**Background**

We make globe and control valves for steam, heating and water plants, and want to sell them complete with an electric linear valve actuator. It pushes and pulls the valve's stem, follows a controller's signal and can be worked by hand. It stays on the valve for years in damp plant rooms and is serviced by ordinary fitters. We need 1,500 a year. It sells in the middle of the market, so cost matters, but not before reliability.

**Goals**

- Thrust of 25 kN both ways, with the drive switched off when that is reached. Normal working thrust is 21 kN.
- Stroke 80 mm, speed 40 mm/min.
- The valve stays where it is when power fails.
- It starts against 21 kN with the mains 10 percent low.
- It may run for a fifth of the time, in short moves, and make a full stroke at once.
- It follows a 4 to 20 mA set point and signals both ends of travel. The valve's position can be read at the unit without power.
- It can be moved by hand against the working thrust with no more than 60 N. The hand control must not spin when the motor starts, and nobody should have to shift it in or out.

**Constraints**

- Valve bonnet: 85 mm across, with four M12 bolts on a 110 mm circle.
- Valve stem: M16 x 1.5. Its tip stands 125 mm above the mounting face when the valve is closed.
- Supply: 230 V, 50 Hz, single phase. One site cable, 7 to 13 mm thick, serves power and signals.
- Room above the mounting face: 720 mm high, 360 x 330 mm in plan, hand control included.
- Mass: 26 kg at most, so that two people can lift it on.
- Protection IP65, with condensation expected inside.

# The design

**What 25 kN asks of the drive**

1. **Self-locking screw.** The valve must stay put without power. A ball screw of 5 mm lead would be driven back with 25,000 x 0.005 / 2π = 20 N m, so holding would hang on a brake. A Tr 26 x 5 screw has a lead angle of 3.9 degrees, against a friction angle of about 6 at a coefficient of 0.1, and holds by itself. The price is torque: with friction of 0.12 to 0.15, 25 kN asks 57 to 66 N m at the nut.

2. **Turning nut, sliding rod.** The bronze nut turns between two 51109 thrust bearings, and the 420 stainless rod rises into a hollow output shaft. About 41 mm of thread engages, which gives 16.5 MPa on the flanks. The rod's thinnest section, 20 mm, sees 80 MPa.

**Keeping the thrust out of the gearbox**

3. **Two pillars and a crosshead.** A one-piece cast yoke would need long guide faces machined inside it. Two turned pillars carry the load and also guide the rod. They stand 155 mm apart, so the nut's 66 N m becomes 426 N at each guide pad. Thrust passes through rod, nut, bearing, neck or collar, crosshead, pillars and base. The housing above stays out of that path, so thin cast aluminium will do.

4. **Joints that stay closed.** Each pillar takes 12.5 kN. Its M20 nut, at 120 N m, clamps with about 30 kN, which is 142 MPa in the 16.4 mm relief. Washers 30 mm across, above and below, hold the pressure on the aluminium crosshead to 78 MPa; the bare pillar shoulder would give about 160. The crosshead is A356-T6 to save mass. Its arms see an estimated 110 MPa against a yield of 185, still to be tested. Thrust both ways reverses this stress, and such castings endure only about 90 MPa for long: the arms must be deepened.

5. **Coupling.** The rod's foot sits with two flats in a steel block, held by an M12 screw. At 85 N m it clamps with 35 kN, more than the 25 kN pull. With the valve closed, the threaded insert spans 101 to 131 mm above the mounting face, so a stem tip at 125 engages 24 mm.

**From 2,750 rpm to 40 mm/min**

6. **Ratio.** The nut must turn at 8 rpm. Spur stages 17:68, 17:73 and 17:85 and a 4:1 planetary stage give 343.5:1, and so 40.0 mm/min.

7. **Motor.** A 60 W capacitor motor would give about 59 N m at the nut, too little. The 90 W motor gives 0.3125 x 343.5 x 0.82 = 88 N m. From rest at 207 V it gives 0.28 x 0.81 x 343.5 x 0.82 = 64 N m; 21 kN asks at most 56.

8. **Teeth and bearings.** The last spur mesh carries 311 N on 10 mm of face at module 1.25, about 83 MPa at the pinion's root. The spur train's pinions are case hardened, its wheels are C45. The output shaft runs in two 40 x 52 x 7 bearings 48 mm apart; the worm loads the upper one with about 1 kN, against a rating of 3.4.

**A handwheel that is always engaged**

9. **Differential, no clutch.** A crank on the motor shaft would need 69 turns a millimetre and would spin under power. Instead, a worm holds the planetary ring. With the motor running, the worm locks and the wheel doesn't turn. With the motor braked, turning the wheel turns the ring, and so the nut. A single-start worm, at 4.8 degrees, locks if friction is above 0.08; two starts, at 9.5 degrees, would need 0.16. The cost is 16 turns a millimetre.

10. **Brake.** A 0.18 N m spring-applied brake backs the handwheel. It slips at about 70 N m on the nut (0.18 x 343.5 = 62, plus gear friction), some 31 kN, which limits what a hand can put through the yoke.

**Feeling the thrust, knowing the place**

11. **Sliding worm.** A load cell would add cost and electronics. The worm already feels three quarters of the nut's torque, so it slides between two disc-spring stacks of 145 N/mm each. At 57 N m the push is 43 / 0.075 = 570 N, which moves it 2 mm. A lever carries this to two thrust switches through threaded spring plungers; an eighth of a turn changes the cut-off by 1.2 kN. This was to spare the load cell, but thread friction blurs what the worm feels, and the check below calls for one after all.

12. **Position.** A thin shaft from the carrier passes through the hollow sun. Two 14:66 stages turn the cam shaft 259 degrees a stroke. It works two limit and two signalling switches, a potentiometer and a dial under a window. The screw's stops lie 2 mm beyond each end.

**Grease below, electrics above**

13. **Two decks.** The spur train runs between two 6 mm aluminium decks inside a moulded wall. Motor, controls and an upright board stand on the upper deck. Putting the motor beside the yoke would save height, but 641 mm already fits with the cover on.

14. **Cables.** The site cable enters an M20 gland. Its cores rise through a walled pocket, past a notched deck corner, to twelve terminals and an earth screw. No cable moves. Each direction runs through a limit switch and a thrust switch in series. A 20 W heater with thermostat is there against condensation; whether it is strong enough has to be worked out.

15. **Seals.** A tongue squeezes the cover's 3 mm cord to 2.4. Lip seals close the output shaft and the worm. A flange sealant that stays soft closes the metal joints between collar, crosshead and neck, and round the rod's foot in the coupling block; bare, they would let water creep past the bolts to the screw.

**Making 1,500 a year**

- Base, collar and ring gear: ductile iron, sand cast and machined.
- Housing, crosshead and handwheel: A356, gravity die cast with draft and 1.5 mm of stock. The cover, a deep thin shell, is pressure die cast with 2 degrees of draft.
- Carrier: drop forged C45, turned and milled.
- Pillars, neck, nut, rod, coupling block, insert, pins, posts, spring cups, stop washer, worm cap, seal guard, grip and small shafts: turned, with milled flats and slots where needed.
- Gears and worm: turned, then hobbed or threaded. Hardened bores and journals are ground. The ring's inside is broached straight through.
- Decks, guide arm, sensing lever, brackets, plates and dial: laser cut, some bent or rolled. The lever head and window are milled.
- Guide pads, bearing ring, gear case and counting gears: injection moulded. The bellows is compression moulded.
- Cams are sintered, and switch separators die cut.
- Bought: motor, brake, bearings, bushes, springs, seals, switches, potentiometer, electrics and fasteners. The board is etched and placed.

**Assembly and service**

1. Fit seal and worm bush in the housing, bolt on the neck, then add worm, springs and cap.
2. Lower in the planetary stage; fit the lower bearing and circlip through the neck.
3. Add sun, gear deck, lever, spur train, posts, wall and motor deck.
4. Mount motor, brake, control unit, board, wiring and handwheel.
5. Build collar, bearings, nut, rod and crosshead on the bench, with sealant between collar and crosshead. Bolt them to the neck, again with sealant, and with the shaft's dogs in the nut.
6. Put sealant on the rod's foot. Add bellows, coupling, guide arm and pads; lower everything onto the pillars.
7. Set cams and plungers, teach the ends, close the cover and test.

Four screws free the cover. A peg under its roof meets the brake if it is turned round. The screw is greased through a nipple on the neck, and the M12 screw releases the rod for a new bellows; the rod's foot then gets fresh sealant.

**Check against the brief**

- Thrust 25 kN: motor and screw reach it by calculation; crosshead to be deepened and tested.
- Cut-off at 25 kN: not met, and still to be tested. It senses torque, so if thread friction rises from 0.12 to 0.15 it trips near 21.6 kN, barely above working thrust; at 0.1, only near 28. That misses the 25 kN, so a load cell that feels push and pull alike must take over the cut-off, with the worm's switches reset past 66 N m as its back-up; its place, and the cost and electronics it adds, have to be worked out.
- Stroke and speed: met, 80 mm and 40.0 mm/min.
- Holding without power: met, by the screw's 3.9 degrees against a friction angle of about 6.
- Low-voltage start: met by calculation, 64 N m against 56 at a friction of 0.15; to be tested after a long standstill, as friction above 0.18 would call for a stronger motor. A start against the full 25 kN, at up to 66 N m, is not assured.
- Duty: within the motor's rating of 25 percent, or ten minutes at once, as a stroke takes two; its heat under the closed cover has to be worked out.
- Years of service: not shown. The nut may turn 840,000 times a year, and a 51109 lasts about 2 million turns at 21 kN. The buyer must give the real loads, to work out bearing life and wear.
- End signals and dial: met, by two switches 3 mm before the ends and a geared dial. Set point: not shown; the board's circuit and software are yet to be designed. Errors can add up to about 1.8 mm: potentiometer 1.05, counting gears 0.3, screw and bearings 0.45.
- Hand effort: about 42 N, from an estimated 3 N m at 71 mm; to be tested. A full stroke takes 1,280 turns, over 20 minutes at one a second, so the wheel suits rare use only; whether that will do is a question for the buyer.
- No shifting in: met. No spinning: to be tested; the greased worm must keep a friction above 0.08, or get a flatter lead.
- Valve, stem, supply and cable: met, with an 85 mm bore, four holes on 110, M16 x 1.5, 230 V and a gland for 7 to 13 mm.
- Room: met when closed, 641 mm high and about 323 x 290, but lifting off the cover takes 804, above the 720. Unless the buyer has that headroom, the cover must be split.
- Mass: estimated at 21 kg, while a sum by pieces gives about 23; both are below 26. To be weighed.
- IP65: not met in the screw's space; the rest is to be tested. The bellows breathes through a 2.5 mm vent, so the screw's space is shielded, not sealed. That misses IP65 there: a breather membrane must close the vent. It has to be worked out how large the membrane must be to pass the bellows' air in a two-minute stroke, and where condensate then drains.
- Cost: not costed.
- If the rod overruns with no valve fitted, its stop washer presses the bronze nut at about 220 MPa and may mark it; the washer must be wider, and so must the bores of nut and carrier round it.

The model that follows has no load cell, no membrane in the vent and no deepened crosshead arms yet. All three hold up its release, since the cut-off, IP65 and the crosshead's endurance hang on them.

design.py (build123d, millimetres) builds the pieces and their assembly, and ends with product, the parts list, where each made piece names the folder of its shop programs. Its other words: bodies: what moves as one, the first standing still; joins: how the copies of a body hold; joints: a tree, each at 0 in the pose drawn; holds_by: the pair that keeps a setting, or hand, or load; stops: copies that meet at the end of a range; couples: gears, screws, belts and cables; followers: pushed along until they touch; springs: their two ends; cables: drawn only; order: each copy with the way it comes from, and how far; show: about six seconds of the product at work; stands: false if it is held, hung or bolted down; mounted: what a wall, door or bench holds; part_of: the larger machine; yearly: how many are made in a year; spec: the ratings, loads, sizes and flows of such a product; drives: what moves each axis; tools: tool points with their payload. Part 1 of 5:

FILE: design.py
"""Electric linear valve actuator: 25 kN, 80 mm, 40 mm/min, 230 V, with positioner and handwheel."""

import functools
import math

from build123d import *


def polar(r, angle, about=(0, 0)):
    return (about[0] + r * math.cos(math.radians(angle)), about[1] + r * math.sin(math.radians(angle)))


def bearing_to(a, b):
    return math.degrees(math.atan2(b[1] - a[1], b[0] - a[0]))


def meeting(a, to_a, b, to_b):
    """The point at these distances from a and b, left of the line from a to b."""
    span = math.dist(a, b)
    return polar(to_a, bearing_to(a, b) + math.degrees(math.acos((to_a**2 + span**2 - to_b**2) / (2 * to_a * span))), a)


def stepped(start, *steps, edge=0.5, bore=False):
    """The (r, z) line of a turned shaft or bore. A step is (diameter, where it ends), with its lower and upper chamfer if they aren't edge."""
    line, low, way = [], start, -1 if bore else 1
    for k, (d, high, *own) in enumerate(steps):
        rise = [way * (d - steps[j][0]) / 2 if 0 <= j < len(steps) else math.inf for j in (k - 1, k + 1)]
        a, b = (c if step > c + 0.25 or not c else max(step, 0) for c, step in zip(own or (edge, edge), rise))
        line += [(d / 2 - way * a, low), (d / 2, low + a), (d / 2, high - b), (d / 2 - way * b, high)]
        low = high
    return [p for k, p in enumerate(line) if not k or math.dist(p, line[k - 1]) > 1e-6]


# Fits
SLIP, RUN, PRESS, BEARING_FIT = 0.05, 0.04, 0.03, 0.01  # on diameter: spigots, journals, press seats, thin bearing rings (k6)
FIT_DRAFT, DIE_DRAFT = 0.5, 2  # mouldings, castings
STOCK = 1.5  # machining stock on castings
EDGE_BREAK = 0.4  # on the castings' cut edges that a hand meets
TAP_DRILL = {2: 1.6, 2.5: 2.05, 3: 2.5, 4: 3.3, 5: 4.2, 6: 5, 8: 6.8, 10: 8.5, 12: 10.2}
CLEAR = {2: 2.4, 3: 3.4, 4: 4.5, 5: 5.5, 6: 6.6, 8: 9, 10: 11, 12: 13.5}  # ISO 273
CROSS, DIAGONAL, THIRDS = (0, 90, 180, 270), (45, 135, 225, 315), (0, 120, 240)

STROKE, CLOSED, SPARE = 80, -32, 2
OPEN = CLOSED + STROKE
TOP, BOTTOM = OPEN + SPARE, CLOSED - SPARE
LEAD, SCREW_D, SCREW_CORE, NUT_CORE, NUT_ROOT, SCREW_FLANK, SCREW_PLAY = 5, 26, 20.5, 21, 26.5, 15, 0.25  # Tr 26 x 5 LH, ISO 2904
SCREW_CHAMFER = 3  # both ends of each thread are chamfered past the root, so that it leaves no feather edge

# Base flange and pillars
BASE_T, BASE_TIP, BASE_CORNER, BASE_ROUND, BASE_EDGE = 25, 101, (63, 63), 20, 2
BASE_BORE, BASE_PCD, BASE_HOLE, BOLT_SPOT, BOLT_SPOT_DEPTH = 85, 110, 13.5, 24, 1.5  # valve bonnet with four M12
BASE_RIM_BREAK = 0.2  # on top, where the spot faces come close to the bore
BASE_PAD_R, BASE_PAD_H, BASE_PAD_SLOPE = 17, 2, 50  # under each pillar
PILLAR_X, PILLAR_D, PILLAR_L, PILLAR_M, PILLAR_PITCH = 77.5, 26, 305, 20, 2.5
PILLAR_Z = BASE_T + BASE_PAD_H
PILLAR_LINE = stepped(-22, (PILLAR_M, -5, 1.6, 1.6), (16.4, 0), (PILLAR_D, PILLAR_L, 0.3, 0.3), (PILLAR_M, PILLAR_L + 14), (16.4, PILLAR_L + 19), (PILLAR_M, PILLAR_L + 46, 1.6, 1.6))
FLATS_AF, FLATS_Z, FLATS_L, FLATS_TURN = 21, 265.5, 13, -52
MARKER_T, MARKER_H, MARKER_WRAP, MARKER_Z = 0.15, 12, 320, (121, 180)  # set to the travel of the valve at hand
LOCK_NUT_AF, LOCK_NUT_H, LOCK_NUT_HEX = 30, 20, 16  # DIN 985; tightened to 120 N m, which is 30 kN
PILLAR_WASHER = (20.1, 30, 4)  # ISO 8738, under each nut; a second on each pillar's shoulder spreads the load to 80 MPa in the crosshead

# Crosshead, collar and neck
HEAD_Z, HEAD_H, HEAD_R, HEAD_END_R, HEAD_LEDGE, HEAD_RIM = 311, 42, 60, 18, 7, 39
HEAD_SLOPE, HEAD_ARM = (50, 72), 23  # the underside rises between these x, to this height
HEAD_HUB_R, HEAD_CONE_R, HEAD_CONE_H, HEAD_BOSS_R, HEAD_PAD_R = 40, 51, 24, 8.5, 16.5
HEAD_RECESS = [(10, 36), (52, 47), (52, 75)]  # its walls pass outside the thrust screws, and carry the arms' pull into the hub
HEAD_POCKET, HEAD_POCKET_DEPTH = [(46, 4), (60, 4), (63, 19), (46, 31)], 9
HEAD_BORE, HEAD_SEAT, HEAD_TAP = 66, 4, 21
RING_PCD = 80  # eight M8 under the collar, four above the neck
SHOULDER = PILLAR_Z + PILLAR_L + PILLAR_WASHER[2] - HEAD_Z
COLLAR_Z, COLLAR_D, COLLAR_CUFF, COLLAR_FLANGE, COLLAR_T, JOURNAL_D = 272, 64, 58, 96, 8, 42
COLLAR_H = HEAD_Z + HEAD_SEAT - COLLAR_Z
COLLAR_LINE = stepped(0, (COLLAR_CUFF, 10, 1, 0), (COLLAR_D, COLLAR_H - COLLAR_T), (COLLAR_FLANGE - SLIP, COLLAR_H))
COLLAR_BORE = stepped(0, (SCREW_D + 1, 11), (JOURNAL_D, COLLAR_H), bore=True)
NECK_Z, NECK_D, NECK_H = HEAD_Z + HEAD_H, 94, 47
NECK_SPIGOT, NECK_BORE_D, SPIGOT_D, SPIGOT_H = 1.8, 54, 62, 4  # the thrust bearings keep 0.2 of end play
NECK_CORD, REBATE_D, REBATE_H = 1.5, 66, 1.15  # O-ring 62 x 1.5
NECK_LINE = stepped(-NECK_SPIGOT, (HEAD_BORE - SLIP, 0), (NECK_D, NECK_H))
BEARING_D, BEARING_BORE, BEARING_W, HUB_LAND, NECK_BEARING_Z = 52, 40, 7, 50, 15  # the lower output bearing sits in the neck, 48 under the upper
NECK_BORE = stepped(-NECK_SPIGOT, (NECK_BORE_D, NECK_BEARING_Z - 0.5), (BEARING_D, NECK_BEARING_Z + BEARING_W), (HUB_LAND, NECK_H - SPIGOT_H - 0.3, 0, 0.5), (SPIGOT_D, NECK_H - REBATE_H, 0, 0.3), (REBATE_D, NECK_H, 0, 0), bore=True)
NECK_TAPS = (24, 22)  # depths from below and from above
NIPPLE_Z, NIPPLE_SEAT, NIPPLE_SPOT = 11, 46, 12
PLATE_T, RATING_H, RATING_Z, RATING_SPAN, RATING_TURN, RIVET_SPAN, RIVET_D, RIVET_L = 0.5, 17, 4, 102, -20, 92, 2, 5

# Drive nut between two 51109 bearings, and the rod
THRUST_H, THRUST_BORE, NUT_FLANGE_D, NUT_FLANGE_T = 14, 45, 60, 8
NUT_Z, NUT_H, NUT_THREAD, DOG_W, DOG_H, DOG_PLAY, HOLLOW_D = 285, 75, 45, 12, 8, 0.3, 31
NUT_SEAT = HEAD_Z + HEAD_SEAT + THRUST_H - NUT_Z
NUT_LINE = stepped(0, (JOURNAL_D - 0.08, NUT_SEAT - 8), (THRUST_BORE + PRESS, NUT_SEAT), (NUT_FLANGE_D, NUT_SEAT + NUT_FLANGE_T), (THRUST_BORE + PRESS, NUT_SEAT + NUT_FLANGE_T + 8), (THRUST_BORE - 1, NUT_H))
NUT_BORE = stepped(0, (NUT_CORE, NUT_THREAD, SCREW_CHAMFER, SCREW_CHAMFER), (HOLLOW_D, NUT_H), bore=True)
ROD_Z, ROD_M, ROD_FOOT_TAP, ROD_SEAT, ROD_FLATS, ROD_COLLAR, ROD_COLLAR_T, ROD_TAP = 178, 12, 20, 8, 18, 35, 6, 20  # two flats carry the torque, and a screw the pull
ROD_L, ROD_RELIEF = NUT_Z + NUT_THREAD - BOTTOM - ROD_Z, (COLLAR_Z - TOP - ROD_Z, 55)
ROD_LINE = stepped(0, (SCREW_D, ROD_RELIEF[0] - ROD_COLLAR_T), (ROD_COLLAR, ROD_RELIEF[0]), (20, ROD_RELIEF[1]), (SCREW_D, ROD_L, SCREW_CHAMFER, SCREW_CHAMFER))
STOP_D, STOP_T, STOP_M = 30, 8, 10
STOP_LINE = stepped(0, (STOP_D, STOP_T, 0.2, 0.5))  # it lands on the nut outside the thread's chamfer
STOP_BORE = [(CLEAR[STOP_M] / 2, 0), (CLEAR[STOP_M] / 2, STOP_T - 5.75), (11.25, STOP_T)]

# Coupling, guide arm and bellows
BLOCK_Z, BLOCK_W, BLOCK_H, BLOCK_CORNER, BLOCK_BOSS, BLOCK_SCREWS = 158, 50, 15, 4.5, 38, 34
ROD_POCKET, ROD_SINK = (ROD_FLATS + SLIP, SCREW_D + 0.2, 3.5), 27  # width, length and corner radius; countersink for M12
VENT_D, VENT_R, VENT_Z, INSERT_PINCH = 3, 15, 10, 0.1  # the bellows breathes and drains through the block; the insert stands proud of its recess, so that the arm clamps it
BLOCK_TOP = ROD_Z + ROD_SEAT - BLOCK_Z
INSERT_D, INSERT_L, INSERT_FLANGE, INSERT_T, STEM_M, STEM_PITCH = 26, 25, 36, 5, 16, 1.5  # valve stem M16 x 1.5
INSERT_LINE = stepped(-INSERT_L, (INSERT_D, -INSERT_PINCH, 1, 0), (INSERT_FLANGE, INSERT_T))
BLOCK_BORE = [(INSERT_FLANGE / 2 + 0.5, 0), (INSERT_FLANGE / 2 + 0.5, INSERT_T), (ROD_SINK / 2, INSERT_T), (ROD_SINK / 2, INSERT_T + 0.7), (CLEAR[ROD_M] / 2, INSERT_T + 0.7 + (ROD_SINK - CLEAR[ROD_M]) / 2), (CLEAR[ROD_M] / 2, BLOCK_TOP)]
ARM_T, ARM_END, FORK_R, PAD_PLAY, PAD_R, PAD_LIP, PAD_KEY = 5, 20, 16, 0.6, 18.5, 2, 4
BELLOWS_Z, BELLOWS_H, BELLOWS_WALL, BELLOWS_CUFF, BELLOWS_BEND = BLOCK_Z + BLOCK_H, 109, 1.5, 8, 3
BELLOWS_FOLDS = [(29, 13.5), (20, 21), (33.5, 30.5), (22, 39.5), (38, 49), (24, 59.5), (42, 70), (27, 80.5), (44.5, 90.5)]  # (r, z) of crests and roots
CLIP_T, CLIP_W, CLIP_BITE, CLIP_TURN = 0.7, (5, 7), 0.1, 20
LOWER_CLIP_D = BLOCK_BOSS + 2 * (BELLOWS_WALL - CLIP_BITE)

# Gear housing; heights from its foot
HOUSING_Z, WALL = NECK_Z + NECK_H, 4
BOX_Y, BOX_W, BOX_L, BOX_R = 22, 171, 220, 13
STEP_H, REAR_H, REAR_Y, RIM_H, RIM_T = 30, 16, 4, 71, 4
DRUM_R, LOBE_W, LOBE_L, LOBE_Y, LOBE_R, FOOT_D = 83, 162, 82, -30, 8, 98
FOOT_ROOT, FOOT_DRAFT = 2, 5  # the foot narrows from this height down
FLANGE_W, FLANGE_L, FLANGE_R, COVER_SCREWS, LUG_R, LUG_H = 188, 238, 7, (175, 226), 6.5, 18
GUSSET_T, GUSSET_Y, GUSSET_DOWN, GUSSET_UP = 3.5, 40, 22, 30
GLAND_X, GLAND_Z, GLAND_BOSS_R, GLAND_FACE, BLIND_BOSS_R, BLIND_BOSS_Z, BLIND_BOSS_OUT = -63, 51, 16, -95, 13, 53, 1.5
WORM_Y, WORM_Z, WORM_BOSS_R, WORM_FACE, WORM_SEAT = 90, 44, 22, 96, 78
CAP_BOSS_R, CAP_BORE, CAP_D, CAP_T, CAP_PCD = 26, 36, 52, 5, 44
HUB_R, HUB_H, SEAL_W, FLOOR_BOSS_R, FLOOR_BOSS_H = 31, 23, 7, 10, 7
DECK_SEAT, POSTS, POST_BOSS_R, POST_D, POST_SPIGOT = 63, [(71, -74), (71, 118), (-71, 118), (-72, -52)], 8, 14, 10
PAD_CUT, SCREW_SEAT, SCREW_RIB, GLAND_SPOT, WORM_SEAL, CAP_TAP = (26, 10, 16), 14, 48, 29, 22, 9
BAFFLE_AT, BAFFLE_TURN, BAFFLE_ROOTS = 86, 225, [(-60, -67.5, STEP_H + WALL + 3), (-43, -84, DECK_SEAT - 1)]  # the wall between grease and cable pocket
TONGUE_W, TONGUE_H, GROOVE_W, GROOVE_H, GROOVE_OUT, CORD_D = 2.6, 3.6, 3.6, 6, 0.75, 3
BAND_H, BAND_Z, BAND_SPAN, BAND_TURN = 18, 6, 26, -89

# Cover
COVER_Z, COVER_H, COVER_W, COVER_L, COVER_R, COVER_EDGE, COVER_WALL, COVER_FLANGE = HOUSING_Z + RIM_H, 170, 174, 224, 14, 7, 3, 11
CAM_AT, DISH_D, DISH_DEPTH, WINDOW_D, WINDOW_T, APERTURE = (22, 8), 51, 3, 41, 2, 33
WARNING_W, WARNING_H, WARNING_X, WARNING_Z = 26, 25, -4, 73
PEG_AT, PEG_D, PEG_L = (50, -28), 6, 16  # under the roof: it meets the brake if the cover is put on the wrong way round

# Handwheel
GUARD_X, GUARD_D, GUARD_L, WHEEL_HUB_D, WHEEL_HUB_L = 100, 38, 11, 27, 29
WHEEL_X, WHEEL_R, WHEEL_RIM, WHEEL_DISH, SPOKE_ROOT_Z, SPOKE_ROOT, SPOKE_TIP, WHEEL_TURN = GUARD_X + GUARD_L, 71, 9.5, 40, 18, (21, 14), (16, 11), -3
WHEEL_BORE_L, WHEEL_PIN, WHEEL_PIN_Z, GUARD_SCREW, GUARD_SCREW_L, GUARD_SCREW_Z = 24, 4, 6, 5, 10, 5
GRIP_BOSS_D, GRIP_Z, GRIP_L, GRIP_HEAD = 16, 50, 54, 11.5
GRIP_AXLE, GRIP_AXLE_L, GRIP_M, GRIP_THREAD, GRIP_TAP, GRIP_SLOT = 9, 50, 8, 11, 13, 2
GRIP_LINE = [(6.3, 0), (6.7, 13), (8.1, 26), (9.2, 37), (7.3, GRIP_L)]
GRIP_BORE = stepped(0, (GRIP_AXLE + 0.2, GRIP_AXLE_L - 0.4), (GRIP_HEAD + 0.5, GRIP_L), edge=0, bore=True)
AXLE_LINE = stepped(-GRIP_THREAD, (GRIP_M, -2, 0.8, 0.8), (6.4, 0), (GRIP_AXLE, GRIP_AXLE_L, 0, 0), (GRIP_HEAD, GRIP_L + 0.5, 0, 0.8))

# Gearing: module, teeth of the pinion, teeth of the wheel
PRESSURE, BACKLASH = 20, 0.07  # degrees; modules taken off each tooth
FIRST, SECOND, THIRD, COUNTING = (1, 17, 68), (1, 17, 73), (1.25, 17, 85), (0.7, 14, 66)
PLANET_M, SUN_TEETH, RING_TEETH, WORM_M, WORM_TEETH = 2, 18, 54, 2.5, 60
PLANET_TEETH = (RING_TEETH - SUN_TEETH) // 2
ORBIT = PLANET_M * (SUN_TEETH + PLANET_TEETH) / 2
WORM_R, WORM_LEAD = WORM_Y - WORM_M * WORM_TEETH / 2, math.pi * WORM_M
WORM_ANGLE = math.degrees(math.atan(WORM_M / (2 * WORM_R)))


def centres(stage):
    return stage[0] * (stage[1] + stage[2]) / 2


def tips(module, teeth):
    return module * (teeth + 2)


MOTOR_AT, SECOND_AT = (-35, 60), polar(centres(THIRD), 55)
FIRST_AT = meeting(MOTOR_AT, centres(FIRST), SECOND_AT, centres(SECOND))
IDLER_AT = meeting(CAM_AT, centres(COUNTING), (0, 0), centres(COUNTING))
POT_AT = polar(COUNTING[0] * COUNTING[2], 49, CAM_AT)

# Planetary stage
FACE, END_PLAY = 18, 0.1
RING_Z = HOUSING_Z + WORM_Z - FACE / 2
CARRIER_Z, CARRIER_D, CARRIER_T, FLOAT_T, FLOAT_H, FLOAT_BORE, CARRIER_HOLE = NUT_Z + NUT_H - DOG_H + 1, 114, 8, 2, 6, 100, 24
CARRIER_H = RING_Z - FLOAT_T - CARRIER_Z
FLOAT_FILLET, FLOAT_ROUND = 1, 2  # the bearing ring's corner, inside and outside; the carrier's rim is chamfered to clear it
BEARING_TOP = HOUSING_Z + HUB_H - CARRIER_Z
CLIP_GROOVE = NECK_Z + NECK_BEARING_Z - END_PLAY - CARRIER_Z  # the circlip goes on just inside the neck's mouth
CARRIER_LINE = stepped(0, (BEARING_BORE - 1, DOG_H + 1), (BEARING_BORE + BEARING_FIT, CLIP_GROOVE - 1.85, 0.5, 0), (37.5, CLIP_GROOVE), (BEARING_BORE + BEARING_FIT, BEARING_TOP, 0, 0), (43, CARRIER_H - CARRIER_T), (CARRIER_D - 0.3, CARRIER_H, 0, FLOAT_FILLET))
HOLLOW_L = ROD_Z + ROD_L + STOP_T + TOP + SPARE - CARRIER_Z
CARRIER_BORE = stepped(0, (HOLLOW_D, HOLLOW_L), bore=True)[:-2] + [(HOLLOW_D / 2, HOLLOW_L), (0, HOLLOW_L)]
FLOAT_GAP, SKIRT_D, SKIRT_BORE = 2, 126, CARRIER_D + 2 * FLOAT_T + 0.2
RING_LINE = stepped(-FLOAT_H, (SKIRT_D, 0), (tips(WORM_M, WORM_TEETH), FACE))
RING_BORE = stepped(-FLOAT_H, (SKIRT_BORE, 0), (PLANET_M * (RING_TEETH - 1.6), FACE, 0, 0), bore=True)
PIN_D, PIN_SEAT, PLANET_BORE, PIN_TAP, TOP_PLATE_T, TOP_PLATE_BORE = 12, 10, 16, 13, 4, 44
PIN_TOP = FLOAT_T + FACE + 3 * END_PLAY
PIN_LINE = stepped(-CARRIER_T, (PIN_SEAT + PRESS, 0), (18, FLOAT_T + END_PLAY), (PIN_D - RUN, PIN_TOP))
PLANET_LINE, PLANET_HOLE = stepped(0, (tips(PLANET_M, PLANET_TEETH), FACE)), stepped(0, (PLANET_BORE, FACE), bore=True)

# Decks and spur train
DECK_Z, DECK_T, DECK_GAP, DECK_SIZE, DECK_R, DECK_NOTCH = HOUSING_Z + DECK_SEAT, 6, 36, (160, 208), 9, (-52, -62)
DECK_WASHER, DECK_TAP = (6.4, 17, 3), 22  # DIN 7349
DECK_TOP = DECK_Z + DECK_T
UPPER_Z = DECK_TOP + DECK_GAP
UPPER_TOP = UPPER_Z + DECK_T
POST_LINE = stepped(-DECK_T - 3, (POST_SPIGOT - SLIP, 0), (POST_D, DECK_GAP), (POST_SPIGOT - SLIP, DECK_GAP + DECK_T - 1))
CASE_WALL, CASE_H, CASE_PLAY, CASE_R = 2.5, DECK_GAP - END_PLAY, 0.25, 4  # the wall that keeps the spur train's grease in, and fingers out
SUN_BUSH, SMALL_BUSH, WORM_BUSH, CAM_BUSH = (16, 22, 16, 28, 3), (8, 12, 8, 16, 2), (12, 18, 8, 24, 3), (6, 10, 6, 14, 2)  # ISO 2795: bore, outside, length, flange, its thickness
SUN_BORE, SUN_GUIDE, SUN_CLEAR = 7, 12, 7.5  # the bore guides the feedback shaft at its top only
SUN_D, KEY_W, KEY_L, KEY_SEAT, KEY_TOP = 16, 5, 16, 3, 2.3  # key DIN 6885
SUN_WHEEL_Z, SUN_WHEEL_FACE, SUN_HUB_D, SUN_HUB_L, SUN_WHEEL_HOLES = DECK_TOP + SUN_BUSH[4], 10, 28, 18, (32, 24, 5)
SUN_GROOVE, KEY_Z = SUN_WHEEL_Z + SUN_HUB_L + 3 * END_PLAY - RING_Z, SUN_WHEEL_Z + SUN_HUB_L / 2 - RING_Z
SUN_LINE = stepped(0, (tips(PLANET_M, SUN_TEETH), FACE), (SUN_D - RUN, SUN_GROOVE, 0, 0), (15.2, SUN_GROOVE + 1.1), (SUN_D - RUN, UPPER_Z - WORM_BUSH[4] - 5 * END_PLAY - RING_Z, 0, 0.5), (WORM_BUSH[0] - RUN, UPPER_TOP - 1 - RING_Z))
SUN_WHEEL_LINE = stepped(0, (SUN_HUB_D, 1), (tips(THIRD[0], THIRD[2]), 1 + SUN_WHEEL_FACE), (SUN_HUB_D, SUN_HUB_L))
SUN_WHEEL_BORE = stepped(0, (SUN_D, SUN_HUB_L), bore=True)
SEAT_D, WAIST_D, JOURNAL = 12, 11, SMALL_BUSH[0] - RUN
SHAFT_FOOT, SHAFT_NECK, SHAFT_L = DECK_T + SMALL_BUSH[4] + END_PLAY, DECK_T + DECK_GAP - SMALL_BUSH[4] - 3 * END_PLAY, 47.5
SECOND_TEETH, SECOND_FACE, FIRST_TEETH, FIRST_FACE = (SHAFT_FOOT, 21.5), 7, (20.5, 30), 6  # where each shaft's teeth lie; face of its wheel
SECOND_LINE = stepped(0, (JOURNAL, SHAFT_FOOT), (tips(*THIRD[:2]), SECOND_TEETH[1]), (SEAT_D + PRESS, SECOND_TEETH[1] + SECOND_FACE), (WAIST_D, SHAFT_NECK), (JOURNAL, SHAFT_L), edge=0.3)
FIRST_LINE = stepped(0, (JOURNAL, SHAFT_FOOT), (WAIST_D, FIRST_TEETH[0]), (tips(*SECOND[:2]), FIRST_TEETH[1]), (SEAT_D + PRESS, FIRST_TEETH[1] + FIRST_FACE), (WAIST_D, SHAFT_NECK), (JOURNAL, SHAFT_L), edge=0.3)
SECOND_WHEEL_LINE, SECOND_WHEEL_BORE = stepped(0, (tips(SECOND[0], SECOND[2]), SECOND_FACE), edge=0.3), stepped(0, (SEAT_D, SECOND_FACE), bore=True)
FIRST_WHEEL_LINE, FIRST_WHEEL_BORE = stepped(0, (tips(FIRST[0], FIRST[2]), FIRST_FACE), edge=0.3), stepped(0, (SEAT_D, FIRST_FACE), bore=True)
MOTOR_W, MOTOR_L, MOTOR_FLANGE, MOTOR_PCD, MOTOR_SPIGOT, MOTOR_SHAFT, MOTOR_SHAFT_L, MOTOR_TAIL = 80, 95, 6, 94, 24, 8, 20, 6
PINION_Z, PINION_FACE, PINION_L, PINION_PIN, PINION_PIN_Z = DECK_Z + FIRST_TEETH[1] - 1, 8, 16, 3, 12
PINION_LINE, PINION_BORE = stepped(0, (tips(*FIRST[:2]), PINION_FACE), (14, PINION_L), edge=0.3), stepped(0, (MOTOR_SHAFT, PINION_L), edge=0.3, bore=True)

# Sliding worm and thrust sensing
WORM_L, WORM_D, WORM_BODY, WORM_SHIFT = 40, WORM_BUSH[0], 22, 2.5  # the thrust switches are set to open at 2, which is 25 kN
DISC, DISCS, STACK_L = (25, 12.2, 0.9), 12, 16.7  # DIN 2093 B 25, free length 19.2
CUP_D, CUP_T = 30, 2
CUP_H = CUP_T + (STACK_L - WORM_SHIFT) / 2  # the rims of a stack's two cups meet at the end of the shift
CUP_LINE, CUP_BORE = stepped(0, (CUP_D, CUP_H), edge=0.3), stepped(0, (DISC[1], CUP_T, 0.3, 0), (DISC[0] + 0.6, CUP_H), edge=0.3, bore=True)
STACK_END = WORM_SEAT - WORM_BUSH[4] - CUP_T
WORM_SHOULDER = STACK_END - STACK_L - CUP_T
LEVER_X, LEVER_Y, LEVER_T, LEVER_W, LEVER_ARM, LEVER_PIVOT, LEVER_EYE, LEVER_SLOT = 40, WORM_Y + 6.5, 4, 8, 37, 5, 14, (14, 6)
LEVER_Z = HOUSING_Z + WORM_Z + LEVER_ARM
WORM_LINE = stepped(-WORM_SEAT - 8, (WORM_D - RUN, SLIP - WORM_SHOULDER), (WORM_BODY, -WORM_L / 2), (2 * (WORM_R + WORM_M), WORM_L / 2, 2, 2), (WORM_BODY, LEVER_X - LEVER_W / 2 - END_PLAY), (WORM_D, LEVER_X + LEVER_W / 2 + END_PLAY), (WORM_BODY, WORM_SHOULDER - SLIP), (WORM_D - RUN, WHEEL_X + WHEEL_BORE_L - 2, 0, 1))
CAP_SPIGOT, CAP_GROOVE, CAP_RING = WORM_FACE - WORM_SEAT, (-6, -3.3), (32.8, 2)
CAP_LINE = stepped(-CAP_SPIGOT, (CAP_BORE - SLIP, CAP_GROOVE[0], 1, 0), (CAP_RING[0], CAP_GROOVE[1]), (CAP_BORE - SLIP, 0, 0, 0), (CAP_D, CAP_T))
CAP_HOLE = stepped(-CAP_SPIGOT, (WORM_BUSH[1], -4), bore=True)[:-2] + [(WORM_BUSH[1] / 2, -4), (0, -4)]
BRACKET_T, BRACKET_W, BRACKET_FOOT, BRACKET_H, BRACKET_SCREWS, PIVOT_COLLAR = 3, 28, 20, 19, [(-8, 13.5), (8, 13.5)], 2
BRACKET_Y = LEVER_Y + LEVER_T + PIVOT_COLLAR + END_PLAY
PIVOT_GROOVE = PIVOT_COLLAR + LEVER_T + 2 * END_PLAY
PIVOT_LINE = stepped(-BRACKET_T, (LEVER_PIVOT + PRESS, 0), (9, PIVOT_COLLAR), (LEVER_PIVOT - RUN, PIVOT_GROOVE, 0, 0), (4, PIVOT_GROOVE + 0.75), (LEVER_PIVOT - RUN, PIVOT_GROOVE + 2.5, 0, 0.3), edge=0.3)

# Control unit
FEEDBACK_Z, FEEDBACK_SEAT, FEEDBACK_FACE = RING_Z - FLOAT_T, 6, 5
FEEDBACK_TEETH = UPPER_TOP + 0.5 - FEEDBACK_Z
FEEDBACK_LINE = stepped(-7, (FEEDBACK_SEAT + PRESS, 0), (SUN_BORE - 0.2, FEEDBACK_TEETH), (tips(*COUNTING[:2]), FEEDBACK_TEETH + FEEDBACK_FACE), edge=0.2)
COUNT_FACE, IDLER_H, IDLER_AXLE, COUNT_Z, COUNT_HUB, COUNT_HUB_L, CAM_D, CAM_FLAT = 3, 9.8, 4, UPPER_TOP + 6.5, 11, 6.5, 6, 4.5
CONTROL_POST_L, CONTROL_T, CONTROL_POSTS = 20, 3, [(70, 8), (54, -16), (16, 45)]
CONTROL_OUTLINE = [(9, -3), (50, -23), (62, -23), (77, 4), (77, 30), (62, 56), (9, 56)]
CONTROL_Z = UPPER_TOP + CONTROL_POST_L
CONTROL_TOP = CONTROL_Z + CONTROL_T
SWITCH_T, SWITCH_PITCH, SWITCH_FREE, SWITCH_ROLLER_X, SWITCH_SPACER, SWITCH_TRAVEL = 6.4, 9.5, 16.9, 7.1, 5, 12.2  # a switch opens 14.5 from its holes, give or take 0.8
SEPARATOR, SEPARATOR_R, SEPARATOR_Y, SEPARATOR_T = (25, 21), 2, -3.5, 1  # under each switch and over the stack: 10 mm of creepage from switch to switch
SLIDER, SLIDER_T, SLIDER_X, SLIDER_SCREWS, SLIDER_WAY = (33, 22), 4, 6, [(17.5, -3.5), (17.5, 3.5)], 1.5  # the stack is set toward its cams on a slotted plate
CAM_T, CAM_R, CAM_LIFT, CAM_DWELL, CAM_RAMP, CAM_TRIP = SWITCH_T + SEPARATOR_T, 10, 3.3, 10, 40, 17  # the lobe presses the roller to 13.6
CAM_SCREW, CAM_SCREW_L, CAM_SCREW_TURN = 3, 6, -90  # each cam has its own set screw, which faces the front when that cam trips
CAM_TRIPS = [(OPEN, 1), (CLOSED, -1), (OPEN - 3, 1), (CLOSED + 3, -1)]  # two limit and two signalling cams
STACK_Z, CAM_SHAFT_Z, CAM_FOOT = CONTROL_TOP + SLIDER_T, UPPER_Z + 1, 4
CAM_Z, STACK_TOP = STACK_Z + SEPARATOR_T / 2, STACK_Z + len(CAM_TRIPS) * CAM_T + SEPARATOR_T
CAM_GROOVE, CAM_SHAFT_L = CONTROL_TOP - CAM_BUSH[2] + CAM_BUSH[4] - 0.8 - CAM_SHAFT_Z, STACK_TOP - CAM_SHAFT_Z
CAM_SHAFT_LINE = stepped(0, (CAM_FOOT - RUN, DECK_T), (CAM_D - RUN, CAM_GROOVE, 0.3, 0), (5, CAM_GROOVE + 0.75), (CAM_D - RUN, CONTROL_TOP + CAM_BUSH[4] + END_PLAY - CAM_SHAFT_Z, 0, 0), (10, CAM_Z - CAM_SHAFT_Z), (CAM_D - RUN, CAM_SHAFT_L), edge=0.3)
PUSH_RING = (CAM_D - 0.1, 12, 0.25)
DIAL_POST, DIAL_M, DIAL_TAP, DIAL_D, DIAL_T, DIAL_TICKS, INDEX_TURN = 60, 3, 8, 38, 1.5, 5, -90
DIAL_TICK = (9, 16, 0.15, 0.3)  # from r, to r, width, depth
DIAL_Z = STACK_TOP + DIAL_POST
CAM_RATE = 360 / LEAD * (COUNTING[1] / COUNTING[2]) ** 2  # degrees a mm
LIMIT_PLACE = Location((CAM_AT[0] + CAM_R + SWITCH_FREE, CAM_AT[1] - SWITCH_ROLLER_X, 0), (0, 0, 90))
# Two spring plungers in the lever's head set the cut-off, 1.2 kN to an eighth of a turn; their pins yield once a switch has bottomed.
PLUNGER_M, PLUNGER_L, PLUNGER_PIN, PLUNGER_STROKE, PLUNGER_Y, PLUNGER_Z = 5, 12, 2.4, 2, 7, UPPER_TOP + SWITCH_SPACER + SEPARATOR_T + SWITCH_T / 2
STRIKER, STRIKER_LOW, STRIKER_FLOOR, STRIKER_SLOT, STRIKER_SCREW_Z = (10, 24, 17), -4.5, 9.5, LEVER_T + 0.3, 5.5  # heights from the plungers
STRIKER_AT = (LEVER_X, LEVER_Y + LEVER_T / 2)
THRUST_PLACES = [Location((LEVER_X + side * (PLUNGER_L / 2 + PLUNGER_STROKE + SWITCH_FREE), STRIKER_AT[1] - side * (PLUNGER_Y + SWITCH_ROLLER_X), 0), (0, 0, side * 90)) for side in (1, -1)]
POT_TURN, POT_BUSH, POT_PIN_R = 140, 10, 9

# Electrics
STRIP_AT, STRIP_SCREWS, STRIP_WEB, STRIP_WIRE_Z, CAPACITOR_AT, EARTH_AT = (-2, -64), (-40, 40), 6.4, 3.4, (60, -43), (-58, -52)
HEATER_AT, HEATER_SIZE, HEATER_EARS, HEATER_SPAN, THERMOSTAT_AT, THERMOSTAT_PITCH = (-52, -27), (28, 14, 14), (9, 10), 48, (-16, -34), 24
BOARD_X, BOARD_Z, BOARD_W, BOARD_H, BOARD_R, BOARD_T, BOARD_HOLES, BOARD_POST = -35, UPPER_TOP + 66, 80, 92, 2, 1.6, (60, 84), 6
UPRIGHT_X, UPRIGHT_Y, UPRIGHT_W, UPRIGHT_T, UPRIGHT_FOOT, UPRIGHT_SCREWS, UPRIGHT_WINDOW = -41, 14, 70, 3, 20, [(-22, -12), (22, -12)], (44, 64)
EARTH_WASHER, COVER_WASHER = (4.3, 8, 0.9), (5.3, 10, 1)  # DIN 6798, as fitted
BOARD_Y = UPRIGHT_Y - BOARD_POST
BOARD_PLUGS = {"mains": (-25.5, -39, 2, 7.92, 0), "stop": (-12, -39, 2, 7.92, 0), "motor": (7.5, -39, 3, 7.62, 0), "brake and switches": (34, -24.5, 4, 7.62, 90), "command": (-23, 40, 4, 2.5, 0), "feedback": (-8, 40, 3, 2.5, 0)}  # middle, poles, pitch, turn
MOTOR_LEADS, MOTOR_LEAD_Z, MOTOR_OUTLET, CORE_D, LEAD_D, SHEATH_END = (-4, 0, 4), 70, (8, 16, 8), 2, 1.6, GLAND_FACE + 13


def section(outside, bore=None):
    """Half the section of a turned piece, in the XZ plane."""
    bore = list(bore or [])
    if not bore or not bore[-1][0]:
        bore.append((0, outside[-1][1]))
    if not bore[0][0]:
        bore.insert(0, (0, outside[0][1]))
    with BuildSketch(Plane.XZ) as half:
        Polygon(*outside, *bore[::-1], align=None)
    return half.sketch


def drilled(d, depth, hole=None):
    """A blind hole that goes down from z = 0 and ends in the drill's point; with hole, a thread of diameter d over that core."""
    core = (hole or d) / 2
    low = depth + 3 * (d - 2 * core)
    line = [(0, 1), (0, -low - 0.6 * core), (core, -low), *([(core, -depth), (d / 2, -depth)] if hole else []), (d / 2, 1)]
    with BuildPart() as tool:
        with BuildSketch(Plane.XZ):
            Polygon(*line, align=None)
        revolve(axis=Axis.Z)
    return tool.part


def tapped(d, depth):
    return drilled(d, depth, TAP_DRILL[d])


def seat(d, depth):
    """A bore that goes down from z = 0, with a lead-in."""
    with BuildPart() as tool:
        revolve(section(stepped(-depth, (d, 0, 0, 0.5), bore=True)), Axis.Z)
    return tool.part


def drafted(sketch, base, end, draft=DIE_DRAFT, edge=0):
    """The sketch at height base, narrowing to height end, with that end rounded."""
    with BuildPart() as body:
        extrude(sketch, abs(end - base), dir=(0, 0, 1), taper=draft)
        if edge:
            fillet(body.faces().sort_by(Axis.Z)[-1].edges(), edge)
    return (body.part if end > base else body.part.mirror(Plane.XY)).moved(Location((0, 0, base)))


def disc(r, at=(0, 0)):
    with BuildSketch() as round_:
        with Locations(at):
            Circle(r)
    return round_.sketch


def plan(width, length, r, y=BOX_Y, out=0):
    """A rounded rectangle, grown by out all round."""
    with BuildSketch() as shape:
        with Locations((0, y)):
            RectangleRounded(width + 2 * out, length + 2 * out, r + out)
    return shape.sketch


def outline(points, r=0):
    with BuildSketch() as shape:
        Polygon(*(points if sum(a[0] * b[1] - a[1] * b[0] for a, b in zip(points, points[1:] + points[:1])) > 0 else points[::-1]), align=None)
        if r:
            fillet(shape.vertices(), r)
    return shape.sketch


def lean(height, draft=DIE_DRAFT):
    return height * math.tan(math.radians(draft))


def gear(module, teeth, backlash=BACKLASH, tip=1, root=1.25):
    """The outline of an involute wheel, with a tooth on +x."""
    pitch = module * teeth / 2
    base, top, bottom = pitch * math.cos(math.radians(PRESSURE)), pitch + tip * module, pitch - root * module
    foot = max(base, bottom)

    def involute(r):
        angle = math.acos(min(base / r, 1))
        return math.tan(angle) - angle

    def half(r):
        return math.degrees(module * (math.pi / 2 - backlash) / (2 * pitch) + involute(pitch) - involute(r))

    edges, step = [], 360 / teeth
    for middle in (k * step for k in range(teeth)):
        for side in (-1, 1):
            edges.append(Edge.make_three_point_arc(*(polar(r, middle + side * half(r)) for r in (foot, (foot + top) / 2, top))))
            if foot > bottom:
                edges.append(Edge.make_line(*(polar(r, middle + side * half(foot)) for r in (bottom, foot))))
        edges.append(Edge.make_three_point_arc(*(polar(top, middle + a) for a in (-half(top), 0, half(top)))))
        edges.append(Edge.make_three_point_arc(*(polar(bottom, middle + a) for a in (half(foot), step / 2, step - half(foot)))))
    return Face(Wire(edges))


def gaps(module, teeth, low, high, twist=0):
    """What a hob takes out of a blank between two heights."""
    blank = Face(Wire.make_circle(tips(module, teeth) / 2 + module), [gear(module, teeth, tip=1.1).outer_wire()]).moved(Location((0, 0, low), (0, 0, -twist / 2)))
    return Solid.extrude_linear_with_rotation(blank, (0, 0, 0), (0, 0, high - low), twist) if twist else Solid.extrude(blank, (0, 0, high - low))


def groove(inner, outer, pitch_r, width, flank, lead, left=False):
    """One turn of a screw's groove, which starts on +x at z = 0; it is width wide at pitch_r and opens from inner to outer."""
    half = [width / 2 + (r - pitch_r) * math.tan(math.radians(flank)) * math.copysign(1, outer - inner) for r in (inner, outer)]
    shape = Face(Wire.make_polygon([(inner, 0, -half[0]), (outer, 0, -half[1]), (outer, 0, half[1]), (inner, 0, half[0])]))
    return Solid.sweep(shape, Wire([Edge.make_helix(lead, lead, pitch_r, lefthand=left)]), is_frenet=True)


def face_at(part, axis, level):
    """The largest flat face that lies across the axis at this level."""
    return part.faces().filter_by(axis).filter_by_position(axis, level - 0.01, level + 0.01).sort_by(SortBy.AREA)[-1]


def rims(part, d, z):
    """The round edges of this diameter at this height."""
    return part.edges().filter_by(GeomType.CIRCLE).filter_by(lambda rim: math.dist((2 * rim.radius, rim.arc_center.Z), (d, z)) < 0.01)


def on_circle(d, angles, z=0, flip=False):
    return [Location((*polar(d / 2, a), z), (180 * flip, 0, 0)) for a in angles]


def radial(r, angle, z):
    """A place on a round face, its z pointing outward and its x upward."""
    return Plane((*polar(r, angle), z), x_dir=(0, 0, 1), z_dir=(*polar(1, angle), 0)).location


def along_x(x, y=0, z=0, way=1):
    return Location((x, y, z), (0, 90 * way, 0))


def along_y(x, y, z, way=1):
    return Location((x, y, z), (-90 * way, 0, 0))


UP = (Align.CENTER, Align.CENTER, Align.MIN)
DOWN = (Align.CENTER, Align.CENTER, Align.MAX)
SIDES = (-1, 1)


def curved_strip(r, thickness, height, span):
    with BuildPart() as strip:
        with BuildSketch(Plane.XZ.rotated((0, 0, -span / 2))):
            with Locations((r, 0)):
                Rectangle(thickness, height, align=Align.MIN)
        revolve(axis=Axis.Z, revolution_arc=span)
    return strip.part


# Yoke


def base_casting():
    x, y = BASE_CORNER
    with BuildPart() as casting:
        add(drafted(outline([(BASE_TIP, 0), (x, y), (-x, y), (-BASE_TIP, 0), (-x, -y), (x, -y)], BASE_ROUND), -2 * STOCK, BASE_T, 1.5, BASE_EDGE))
        for side in SIDES:
            add(drafted(disc(BASE_PAD_R, (side * PILLAR_X, 0)), BASE_T, PILLAR_Z + STOCK, BASE_PAD_SLOPE))
        add(drafted(disc(BASE_BORE / 2 - 2 * STOCK), BASE_T, -2 * STOCK), mode=Mode.SUBTRACT)
    return casting.part


def make_base_flange():
    with BuildPart() as base:
        add(base_casting())
        split(bisect_by=Plane.XY)
        split(bisect_by=Plane.XY.offset(PILLAR_Z), keep=Keep.BOTTOM)
        Cylinder(BASE_BORE / 2, BASE_T, align=UP, mode=Mode.SUBTRACT)
        with Locations(*on_circle(BASE_PCD, DIAGONAL, BASE_T)):
            CounterBoreHole(BASE_HOLE / 2, BOLT_SPOT / 2, BOLT_SPOT_DEPTH)
        with Locations(*[(side * PILLAR_X, 0, PILLAR_Z) for side in SIDES]):
            Hole(PILLAR_M / 2)
        chamfer([*face_at(base, Axis.Z, 0).edges(), *rims(base, BASE_HOLE, BASE_T - BOLT_SPOT_DEPTH)], EDGE_BREAK)
        chamfer(rims(base, BASE_BORE, BASE_T) + rims(base, BOLT_SPOT, BASE_T), BASE_RIM_BREAK)
    return base.part


def make_pillar():
    with BuildPart() as pillar:
        revolve(section(PILLAR_LINE), Axis.Z)
        with Locations(*[radial(FLATS_AF / 2, a, FLATS_Z) for a in (0, 180)]):
            Box(FLATS_L, PILLAR_D, PILLAR_D, align=UP, mode=Mode.SUBTRACT)  # spanner flats
    return pillar.part


def lozenge():
    """The crosshead's plan: a round middle, and tangents to the two pillar ends."""
    angle = math.degrees(math.acos((HEAD_R - HEAD_END_R) / PILLAR_X))
    a, b = polar(HEAD_R, angle), polar(HEAD_END_R, angle, (PILLAR_X, 0))
    with BuildSketch() as shape:
        with BuildLine():
            for s in SIDES:
                ThreePointArc((s * b[0], -s * b[1]), (s * (PILLAR_X + HEAD_END_R), 0), (s * b[0], s * b[1]))
                Line((s * b[0], s * b[1]), (s * a[0], s * a[1]))
                ThreePointArc((s * a[0], s * a[1]), (0, s * HEAD_R), (-s * a[0], s * a[1]))
                Line((-s * a[0], s * a[1]), (-s * b[0], s * b[1]))
        make_face()
    return shape.sketch


def head_underside(reach=130):
    """All that lies under the crosshead."""
    near, far = HEAD_SLOPE
    with BuildPart() as under:
        with BuildSketch(Plane.XZ):
            Polygon((-reach, -40), (reach, -40), (reach, HEAD_ARM), (far, HEAD_ARM), (near, 0), (-near, 0), (-far, HEAD_ARM), (-reach, HEAD_ARM), align=None)
        extrude(amount=reach, both=True)
    return under.part


def crosshead_casting():
    top = HEAD_H + STOCK
    with BuildPart() as casting:
        add(drafted(lozenge(), 0, HEAD_RIM, edge=2))
        for s in SIDES:
            add(drafted(outline([(x, s * y) for x, y in HEAD_RECESS] + [(-x, s * y) for x, y in HEAD_RECESS[::-1]], 6), top, HEAD_LEDGE, edge=2), mode=Mode.SUBTRACT)
            for t in SIDES:
                add(drafted(outline([(s * x, t * y) for x, y in HEAD_POCKET], 3), HEAD_RIM, HEAD_RIM - HEAD_POCKET_DEPTH, 3, 1.5), mode=Mode.SUBTRACT)
            add(drafted(disc(HEAD_PAD_R, (s * PILLAR_X, 0)), HEAD_ARM, top, 3))
        revolve(section([(HEAD_CONE_R, 1), (HEAD_CONE_R - lean(HEAD_LEDGE - 1), HEAD_LEDGE), (HEAD_HUB_R + lean(top - HEAD_CONE_H), HEAD_CONE_H), (HEAD_HUB_R, top)]), Axis.Z)
        for a in CROSS + DIAGONAL:
            add(drafted(disc(HEAD_BOSS_R, polar(RING_PCD / 2, a)), 2, top))
        add(drafted(disc(HEAD_BORE / 2 - STOCK), top, 0), mode=Mode.SUBTRACT)
        add(head_underside(), mode=Mode.SUBTRACT)
    return casting.part


def make_crosshead():
    with BuildPart() as head:
        add(crosshead_casting())
        split(bisect_by=Plane.XY.offset(HEAD_H), keep=Keep.BOTTOM)
        Cylinder(HEAD_BORE / 2, HEAD_H, align=UP, mode=Mode.SUBTRACT)
        Cylinder(COLLAR_FLANGE / 2, HEAD_SEAT, align=UP, mode=Mode.SUBTRACT)
        with Locations(*on_circle(RING_PCD, DIAGONAL)):
            Cylinder(CLEAR[8] / 2, HEAD_H, align=UP, mode=Mode.SUBTRACT)
        with Locations(*on_circle(RING_PCD, CROSS, HEAD_SEAT, flip=True)):
            add(tapped(8, HEAD_TAP), mode=Mode.SUBTRACT)
        with Locations(*[(s * PILLAR_X, 0, 0) for s in SIDES]):
            Cylinder(PILLAR_M / 2 + 0.1, HEAD_H, align=UP, mode=Mode.SUBTRACT)
            Cylinder(PILLAR_WASHER[1] / 2 + 0.5, SHOULDER, align=UP, mode=Mode.SUBTRACT)
    return head.part


def make_collar():
    with BuildPart() as collar:
        revolve(section(COLLAR_LINE, COLLAR_BORE), Axis.Z)
        with Locations(*on_circle(RING_PCD, CROSS + DIAGONAL, COLLAR_H)):
            Hole(CLEAR[8] / 2)
    return collar.part


RIVETS = [RATING_TURN + s * RIVET_SPAN / 2 for s in SIDES]


def make_neck():
    with BuildPart() as neck:
        revolve(section(NECK_LINE, NECK_BORE), Axis.Z)
        with Locations(*on_circle(RING_PCD, DIAGONAL, flip=True)):
            add(tapped(8, NECK_TAPS[0]), mode=Mode.SUBTRACT)
        with Locations(*on_circle(RING_PCD, CROSS, NECK_H)):
            add(tapped(8, NECK_TAPS[1]), mode=Mode.SUBTRACT)
        with Locations(radial(NIPPLE_SEAT, -90, NIPPLE_Z)):
            Cylinder(NIPPLE_SPOT / 2, NIPPLE_SPOT, align=UP, mode=Mode.SUBTRACT)
            add(tapped(6, 8), mode=Mode.SUBTRACT)
            Cylinder(TAP_DRILL[6] / 2, NECK_D / 4, align=DOWN, mode=Mode.SUBTRACT)  # grease way
        with Locations(*[radial(NECK_D / 2, a, RATING_Z + RATING_H / 2) for a in RIVETS]):
            add(drilled(RIVET_D, RIVET_L + 1), mode=Mode.SUBTRACT)
    return neck.part


def make_rating_plate():
    with BuildPart() as plate:
        add(curved_strip(NECK_D / 2, PLATE_T, RATING_H, RATING_SPAN))
        with Locations(*[radial(NECK_D / 2, a - RATING_TURN, RATING_H / 2) for a in RIVETS]):
            Cylinder(RIVET_D / 2 + 0.15, 4, mode=Mode.SUBTRACT)
    return plate.part


# Screw drive and coupling

SCREW_PITCH_R, SCREW_GAP = (SCREW_D - LEAD / 2) / 2, (LEAD + SCREW_PLAY) / 2


def make_drive_nut():
    turn = groove(NUT_ROOT / 2, NUT_CORE / 2 - 0.5, SCREW_PITCH_R, SCREW_GAP, SCREW_FLANK, LEAD, left=True)
    with BuildPart() as nut:
        revolve(section(NUT_LINE, NUT_BORE), Axis.Z)
        for k in range(-1, NUT_THREAD // LEAD + 1):
            add(turn.moved(Location((0, 0, (k + 0.5) * LEAD))).moved(Location((0, 0, (ROD_Z - NUT_Z) % LEAD - LEAD))), mode=Mode.SUBTRACT)
        add(turn.moved(Location((0, 0, NUT_THREAD + LEAD / 2 + (ROD_Z - NUT_Z) % LEAD))), mode=Mode.SUBTRACT)
        with Locations((0, 0, NUT_H)):
            Box(NUT_FLANGE_D, DOG_W, DOG_H, align=DOWN, mode=Mode.SUBTRACT)
    return nut.part


def make_rod():
    turn = groove(SCREW_CORE / 2, SCREW_D / 2 + 0.5, SCREW_PITCH_R, SCREW_GAP, SCREW_FLANK, LEAD, left=True)
    with BuildPart() as rod:
        revolve(section(ROD_LINE), Axis.Z)
        for z in range(ROD_RELIEF[1] - LEAD, ROD_L + LEAD, LEAD):
            add(turn.moved(Location((0, 0, z))), mode=Mode.SUBTRACT)
        with Locations((0, 0, ROD_L)):
            add(tapped(STOP_M, ROD_TAP), mode=Mode.SUBTRACT)
        with Locations(Location((0, 0, 0), (180, 0, 0))):
            add(tapped(ROD_M, ROD_FOOT_TAP), mode=Mode.SUBTRACT)
        with Locations(*[(s * (ROD_FLATS + SCREW_D) / 2, 0, 0) for s in SIDES]):
            Box(SCREW_D, SCREW_D, ROD_SEAT + 1, align=UP, mode=Mode.SUBTRACT)
    return rod.part


def make_stop_washer():
    with BuildPart() as washer:
        revolve(section(STOP_LINE, STOP_BORE), Axis.Z)
    return washer.part

BLOCK_OUTLINE = [(s * x, s * y) for s in (1, -1) for x, y in ((BLOCK_W / 2, BLOCK_CORNER - BLOCK_W / 2), (BLOCK_W / 2, BLOCK_W / 2 - BLOCK_CORNER), (BLOCK_W / 2 - BLOCK_CORNER, BLOCK_W / 2), (BLOCK_CORNER - BLOCK_W / 2, BLOCK_W / 2))]
BLOCK_HOLES = [(s * BLOCK_SCREWS / 2, t * BLOCK_SCREWS / 2) for s in SIDES for t in SIDES]


def make_coupling_block():
    with BuildPart() as block:
        extrude(outline(BLOCK_OUTLINE), BLOCK_H)
        Cylinder(BLOCK_BOSS / 2, BLOCK_TOP, align=UP)
        chamfer(block.faces().sort_by(Axis.Z)[-1].edges(), 0.5)
        revolve(section(BLOCK_BORE), Axis.Z, mode=Mode.SUBTRACT)
        with BuildSketch(Plane.XY.offset(BLOCK_TOP)):
            RectangleRounded(*ROD_POCKET)
        extrude(amount=-ROD_SEAT, mode=Mode.SUBTRACT)
        with Locations(*BLOCK_HOLES):
            Cylinder(8 / 2, BLOCK_H, align=UP, mode=Mode.SUBTRACT)
        with Locations((-VENT_R, 0, BLOCK_TOP)):
            add(drilled(VENT_D, BLOCK_TOP - VENT_Z), mode=Mode.SUBTRACT)
        with Locations(along_x(-BLOCK_W / 2, 0, VENT_Z, -1)):
            add(drilled(VENT_D - 0.5, BLOCK_W / 2 - VENT_R), mode=Mode.SUBTRACT)
    return block.part


def make_stem_insert():
    with BuildPart() as insert:
        revolve(section(INSERT_LINE), Axis.Z)
        Hole(STEM_M / 2)
    return insert.part


def make_guide_arm():
    half = BLOCK_W / 2
    with BuildPart() as arm:
        with BuildSketch():
            add(outline([(PILLAR_X, -ARM_END), (PILLAR_X, ARM_END), (half, half), (-half, half), (-PILLAR_X, ARM_END), (-PILLAR_X, -ARM_END), (-half, -half), (half, -half)]))
            with Locations(*[(s * PILLAR_X, 0) for s in SIDES]):
                Circle(FORK_R + 0.1, mode=Mode.SUBTRACT)
                Rectangle(2 * PAD_R + 0.4, PAD_KEY + 0.3, mode=Mode.SUBTRACT)  # notches that key the pads
            Circle(INSERT_D / 2 + 0.5, mode=Mode.SUBTRACT)
            with Locations(*BLOCK_HOLES):
                Circle(CLEAR[8] / 2, mode=Mode.SUBTRACT)
        extrude(amount=ARM_T)
    return arm.part


PAD_BORE, PAD_HALF = PILLAR_D / 2 + PAD_PLAY, ARM_T / 2 + PAD_LIP


def make_guide_pad():
    """A half ring on +y of its pillar, grooved for the arm's fork."""
    line = [(PAD_BORE, PAD_HALF - 1), (PAD_BORE + 0.8, PAD_HALF), (PAD_R, PAD_HALF - 0.4), (PAD_R, ARM_T / 2 + 0.05), (FORK_R, ARM_T / 2)]
    with BuildPart() as pad:
        with BuildSketch(Plane.XZ):
            Polygon(*[(r, -z) for r, z in line], *line[::-1], align=None)
        revolve(axis=Axis.Z, revolution_arc=180)
        with Locations((0, (FORK_R + PAD_R - 1.2) / 2, 0)):
            Box(PAD_KEY, PAD_R - FORK_R + 0.8, ARM_T + 0.4)
    return pad.part


def bellows_line():
    """The middle of the bellows' wall."""
    low, high = ((cuff - 2 * RUN + BELLOWS_WALL) / 2 for cuff in (BLOCK_BOSS, COLLAR_CUFF))
    with BuildLine() as wall:
        FilletPolyline((low, 0), (low, BELLOWS_CUFF), *BELLOWS_FOLDS, (high, BELLOWS_H - BELLOWS_CUFF - 2), (high, BELLOWS_H), radius=BELLOWS_BEND)
    return wall.wires()[0]


def make_bellows():
    with BuildPart() as bellows:
        with BuildSketch(Plane.XZ):
            add(Face(bellows_line().offset_2d(BELLOWS_WALL / 2)))
            Rectangle(COLLAR_FLANGE, BELLOWS_H, align=Align.MIN, mode=Mode.INTERSECT)
        revolve(axis=Axis.Z)
    return bellows.part


# Gear housing and cover

CORNERS = [(s * COVER_SCREWS[0] / 2, BOX_Y + t * COVER_SCREWS[1] / 2) for s in SIDES for t in SIDES]
GUSSETS = [((0, BOX_Y + s * FLANGE_L / 2), -90 * s) for s in SIDES] + [((s * FLANGE_W / 2, BOX_Y + t * GUSSET_Y), 90 + 90 * s) for s in SIDES for t in SIDES]


def gusset(at, turn, z, height, reach):
    """A rib that stands on the flange's edge at height z and runs into the wall over height."""
    with BuildPart() as rib:
        for level, back, t in ((z, 0.5, GUSSET_T), (z + height, reach + 0.3, GUSSET_T - 1.5)):
            with BuildSketch(Plane((*at, level), x_dir=(*polar(1, turn), 0), z_dir=(0, 0, 1))):
                with Locations((back, 0)):
                    Rectangle(reach + 2 - back, t, align=(Align.MIN, Align.CENTER))
        loft()
    return rib.part


def wall_boss(turn, side, z, r, inner, outer):
    """A boss on an upright wall, round below and running up into the flange; its face leans with the wall."""
    top, plane = RIM_H - RIM_T, Plane((0, 0, 0), x_dir=(*polar(1, turn + 90), 0), z_dir=(*polar(1, turn), 0))
    left, right = (polar(r, a, (side, z)) for a in (180 + DIE_DRAFT, -DIE_DRAFT))
    with BuildPart() as boss:
        with BuildSketch(plane.offset(inner)):
            with BuildLine():
                ThreePointArc(left, (side, z - r), right)
                Polyline(right, (right[0] + lean(top - right[1]), top), (left[0] - lean(top - left[1]), top), left)
            make_face()
        extrude(amount=outer - inner + 3)
        split(bisect_by=Plane((*polar(outer, turn), z), z_dir=(*polar(1, turn), -lean(1))), keep=Keep.BOTTOM)
    return boss.part


def seal_track(width):
    with BuildSketch() as track:
        add(plan(COVER_W, COVER_L, COVER_R, out=GROOVE_OUT + width / 2))
        add(plan(COVER_W, COVER_L, COVER_R, out=GROOVE_OUT - width / 2), mode=Mode.SUBTRACT)
    return track.sketch


def housing_tiers(inset, top):
    """The box with its deeper rear, the drum and the lobes under it: the outside, or with inset the room inside."""
    under, edge = RIM_H - RIM_T, 2 if inset else 1.5
    box = plan(BOX_W, BOX_L, BOX_R, out=lean(top - under) - inset)
    rear_l = BOX_Y + BOX_L / 2 - REAR_Y
    with BuildPart() as tiers:
        add(drafted(box, top, STEP_H + inset, edge=edge))
        add(drafted(plan(BOX_W, rear_l, BOX_R, REAR_Y + rear_l / 2, lean(top - under) - inset), top, REAR_H + inset, edge=edge))
        start = STEP_H + inset + edge + 1
        add(drafted(disc(DRUM_R - inset), start, 1 + inset, edge=edge))
        add(drafted(plan(LOBE_W, LOBE_L, LOBE_R, LOBE_Y, -inset), start, 1 + inset, edge=edge))
    return tiers.part
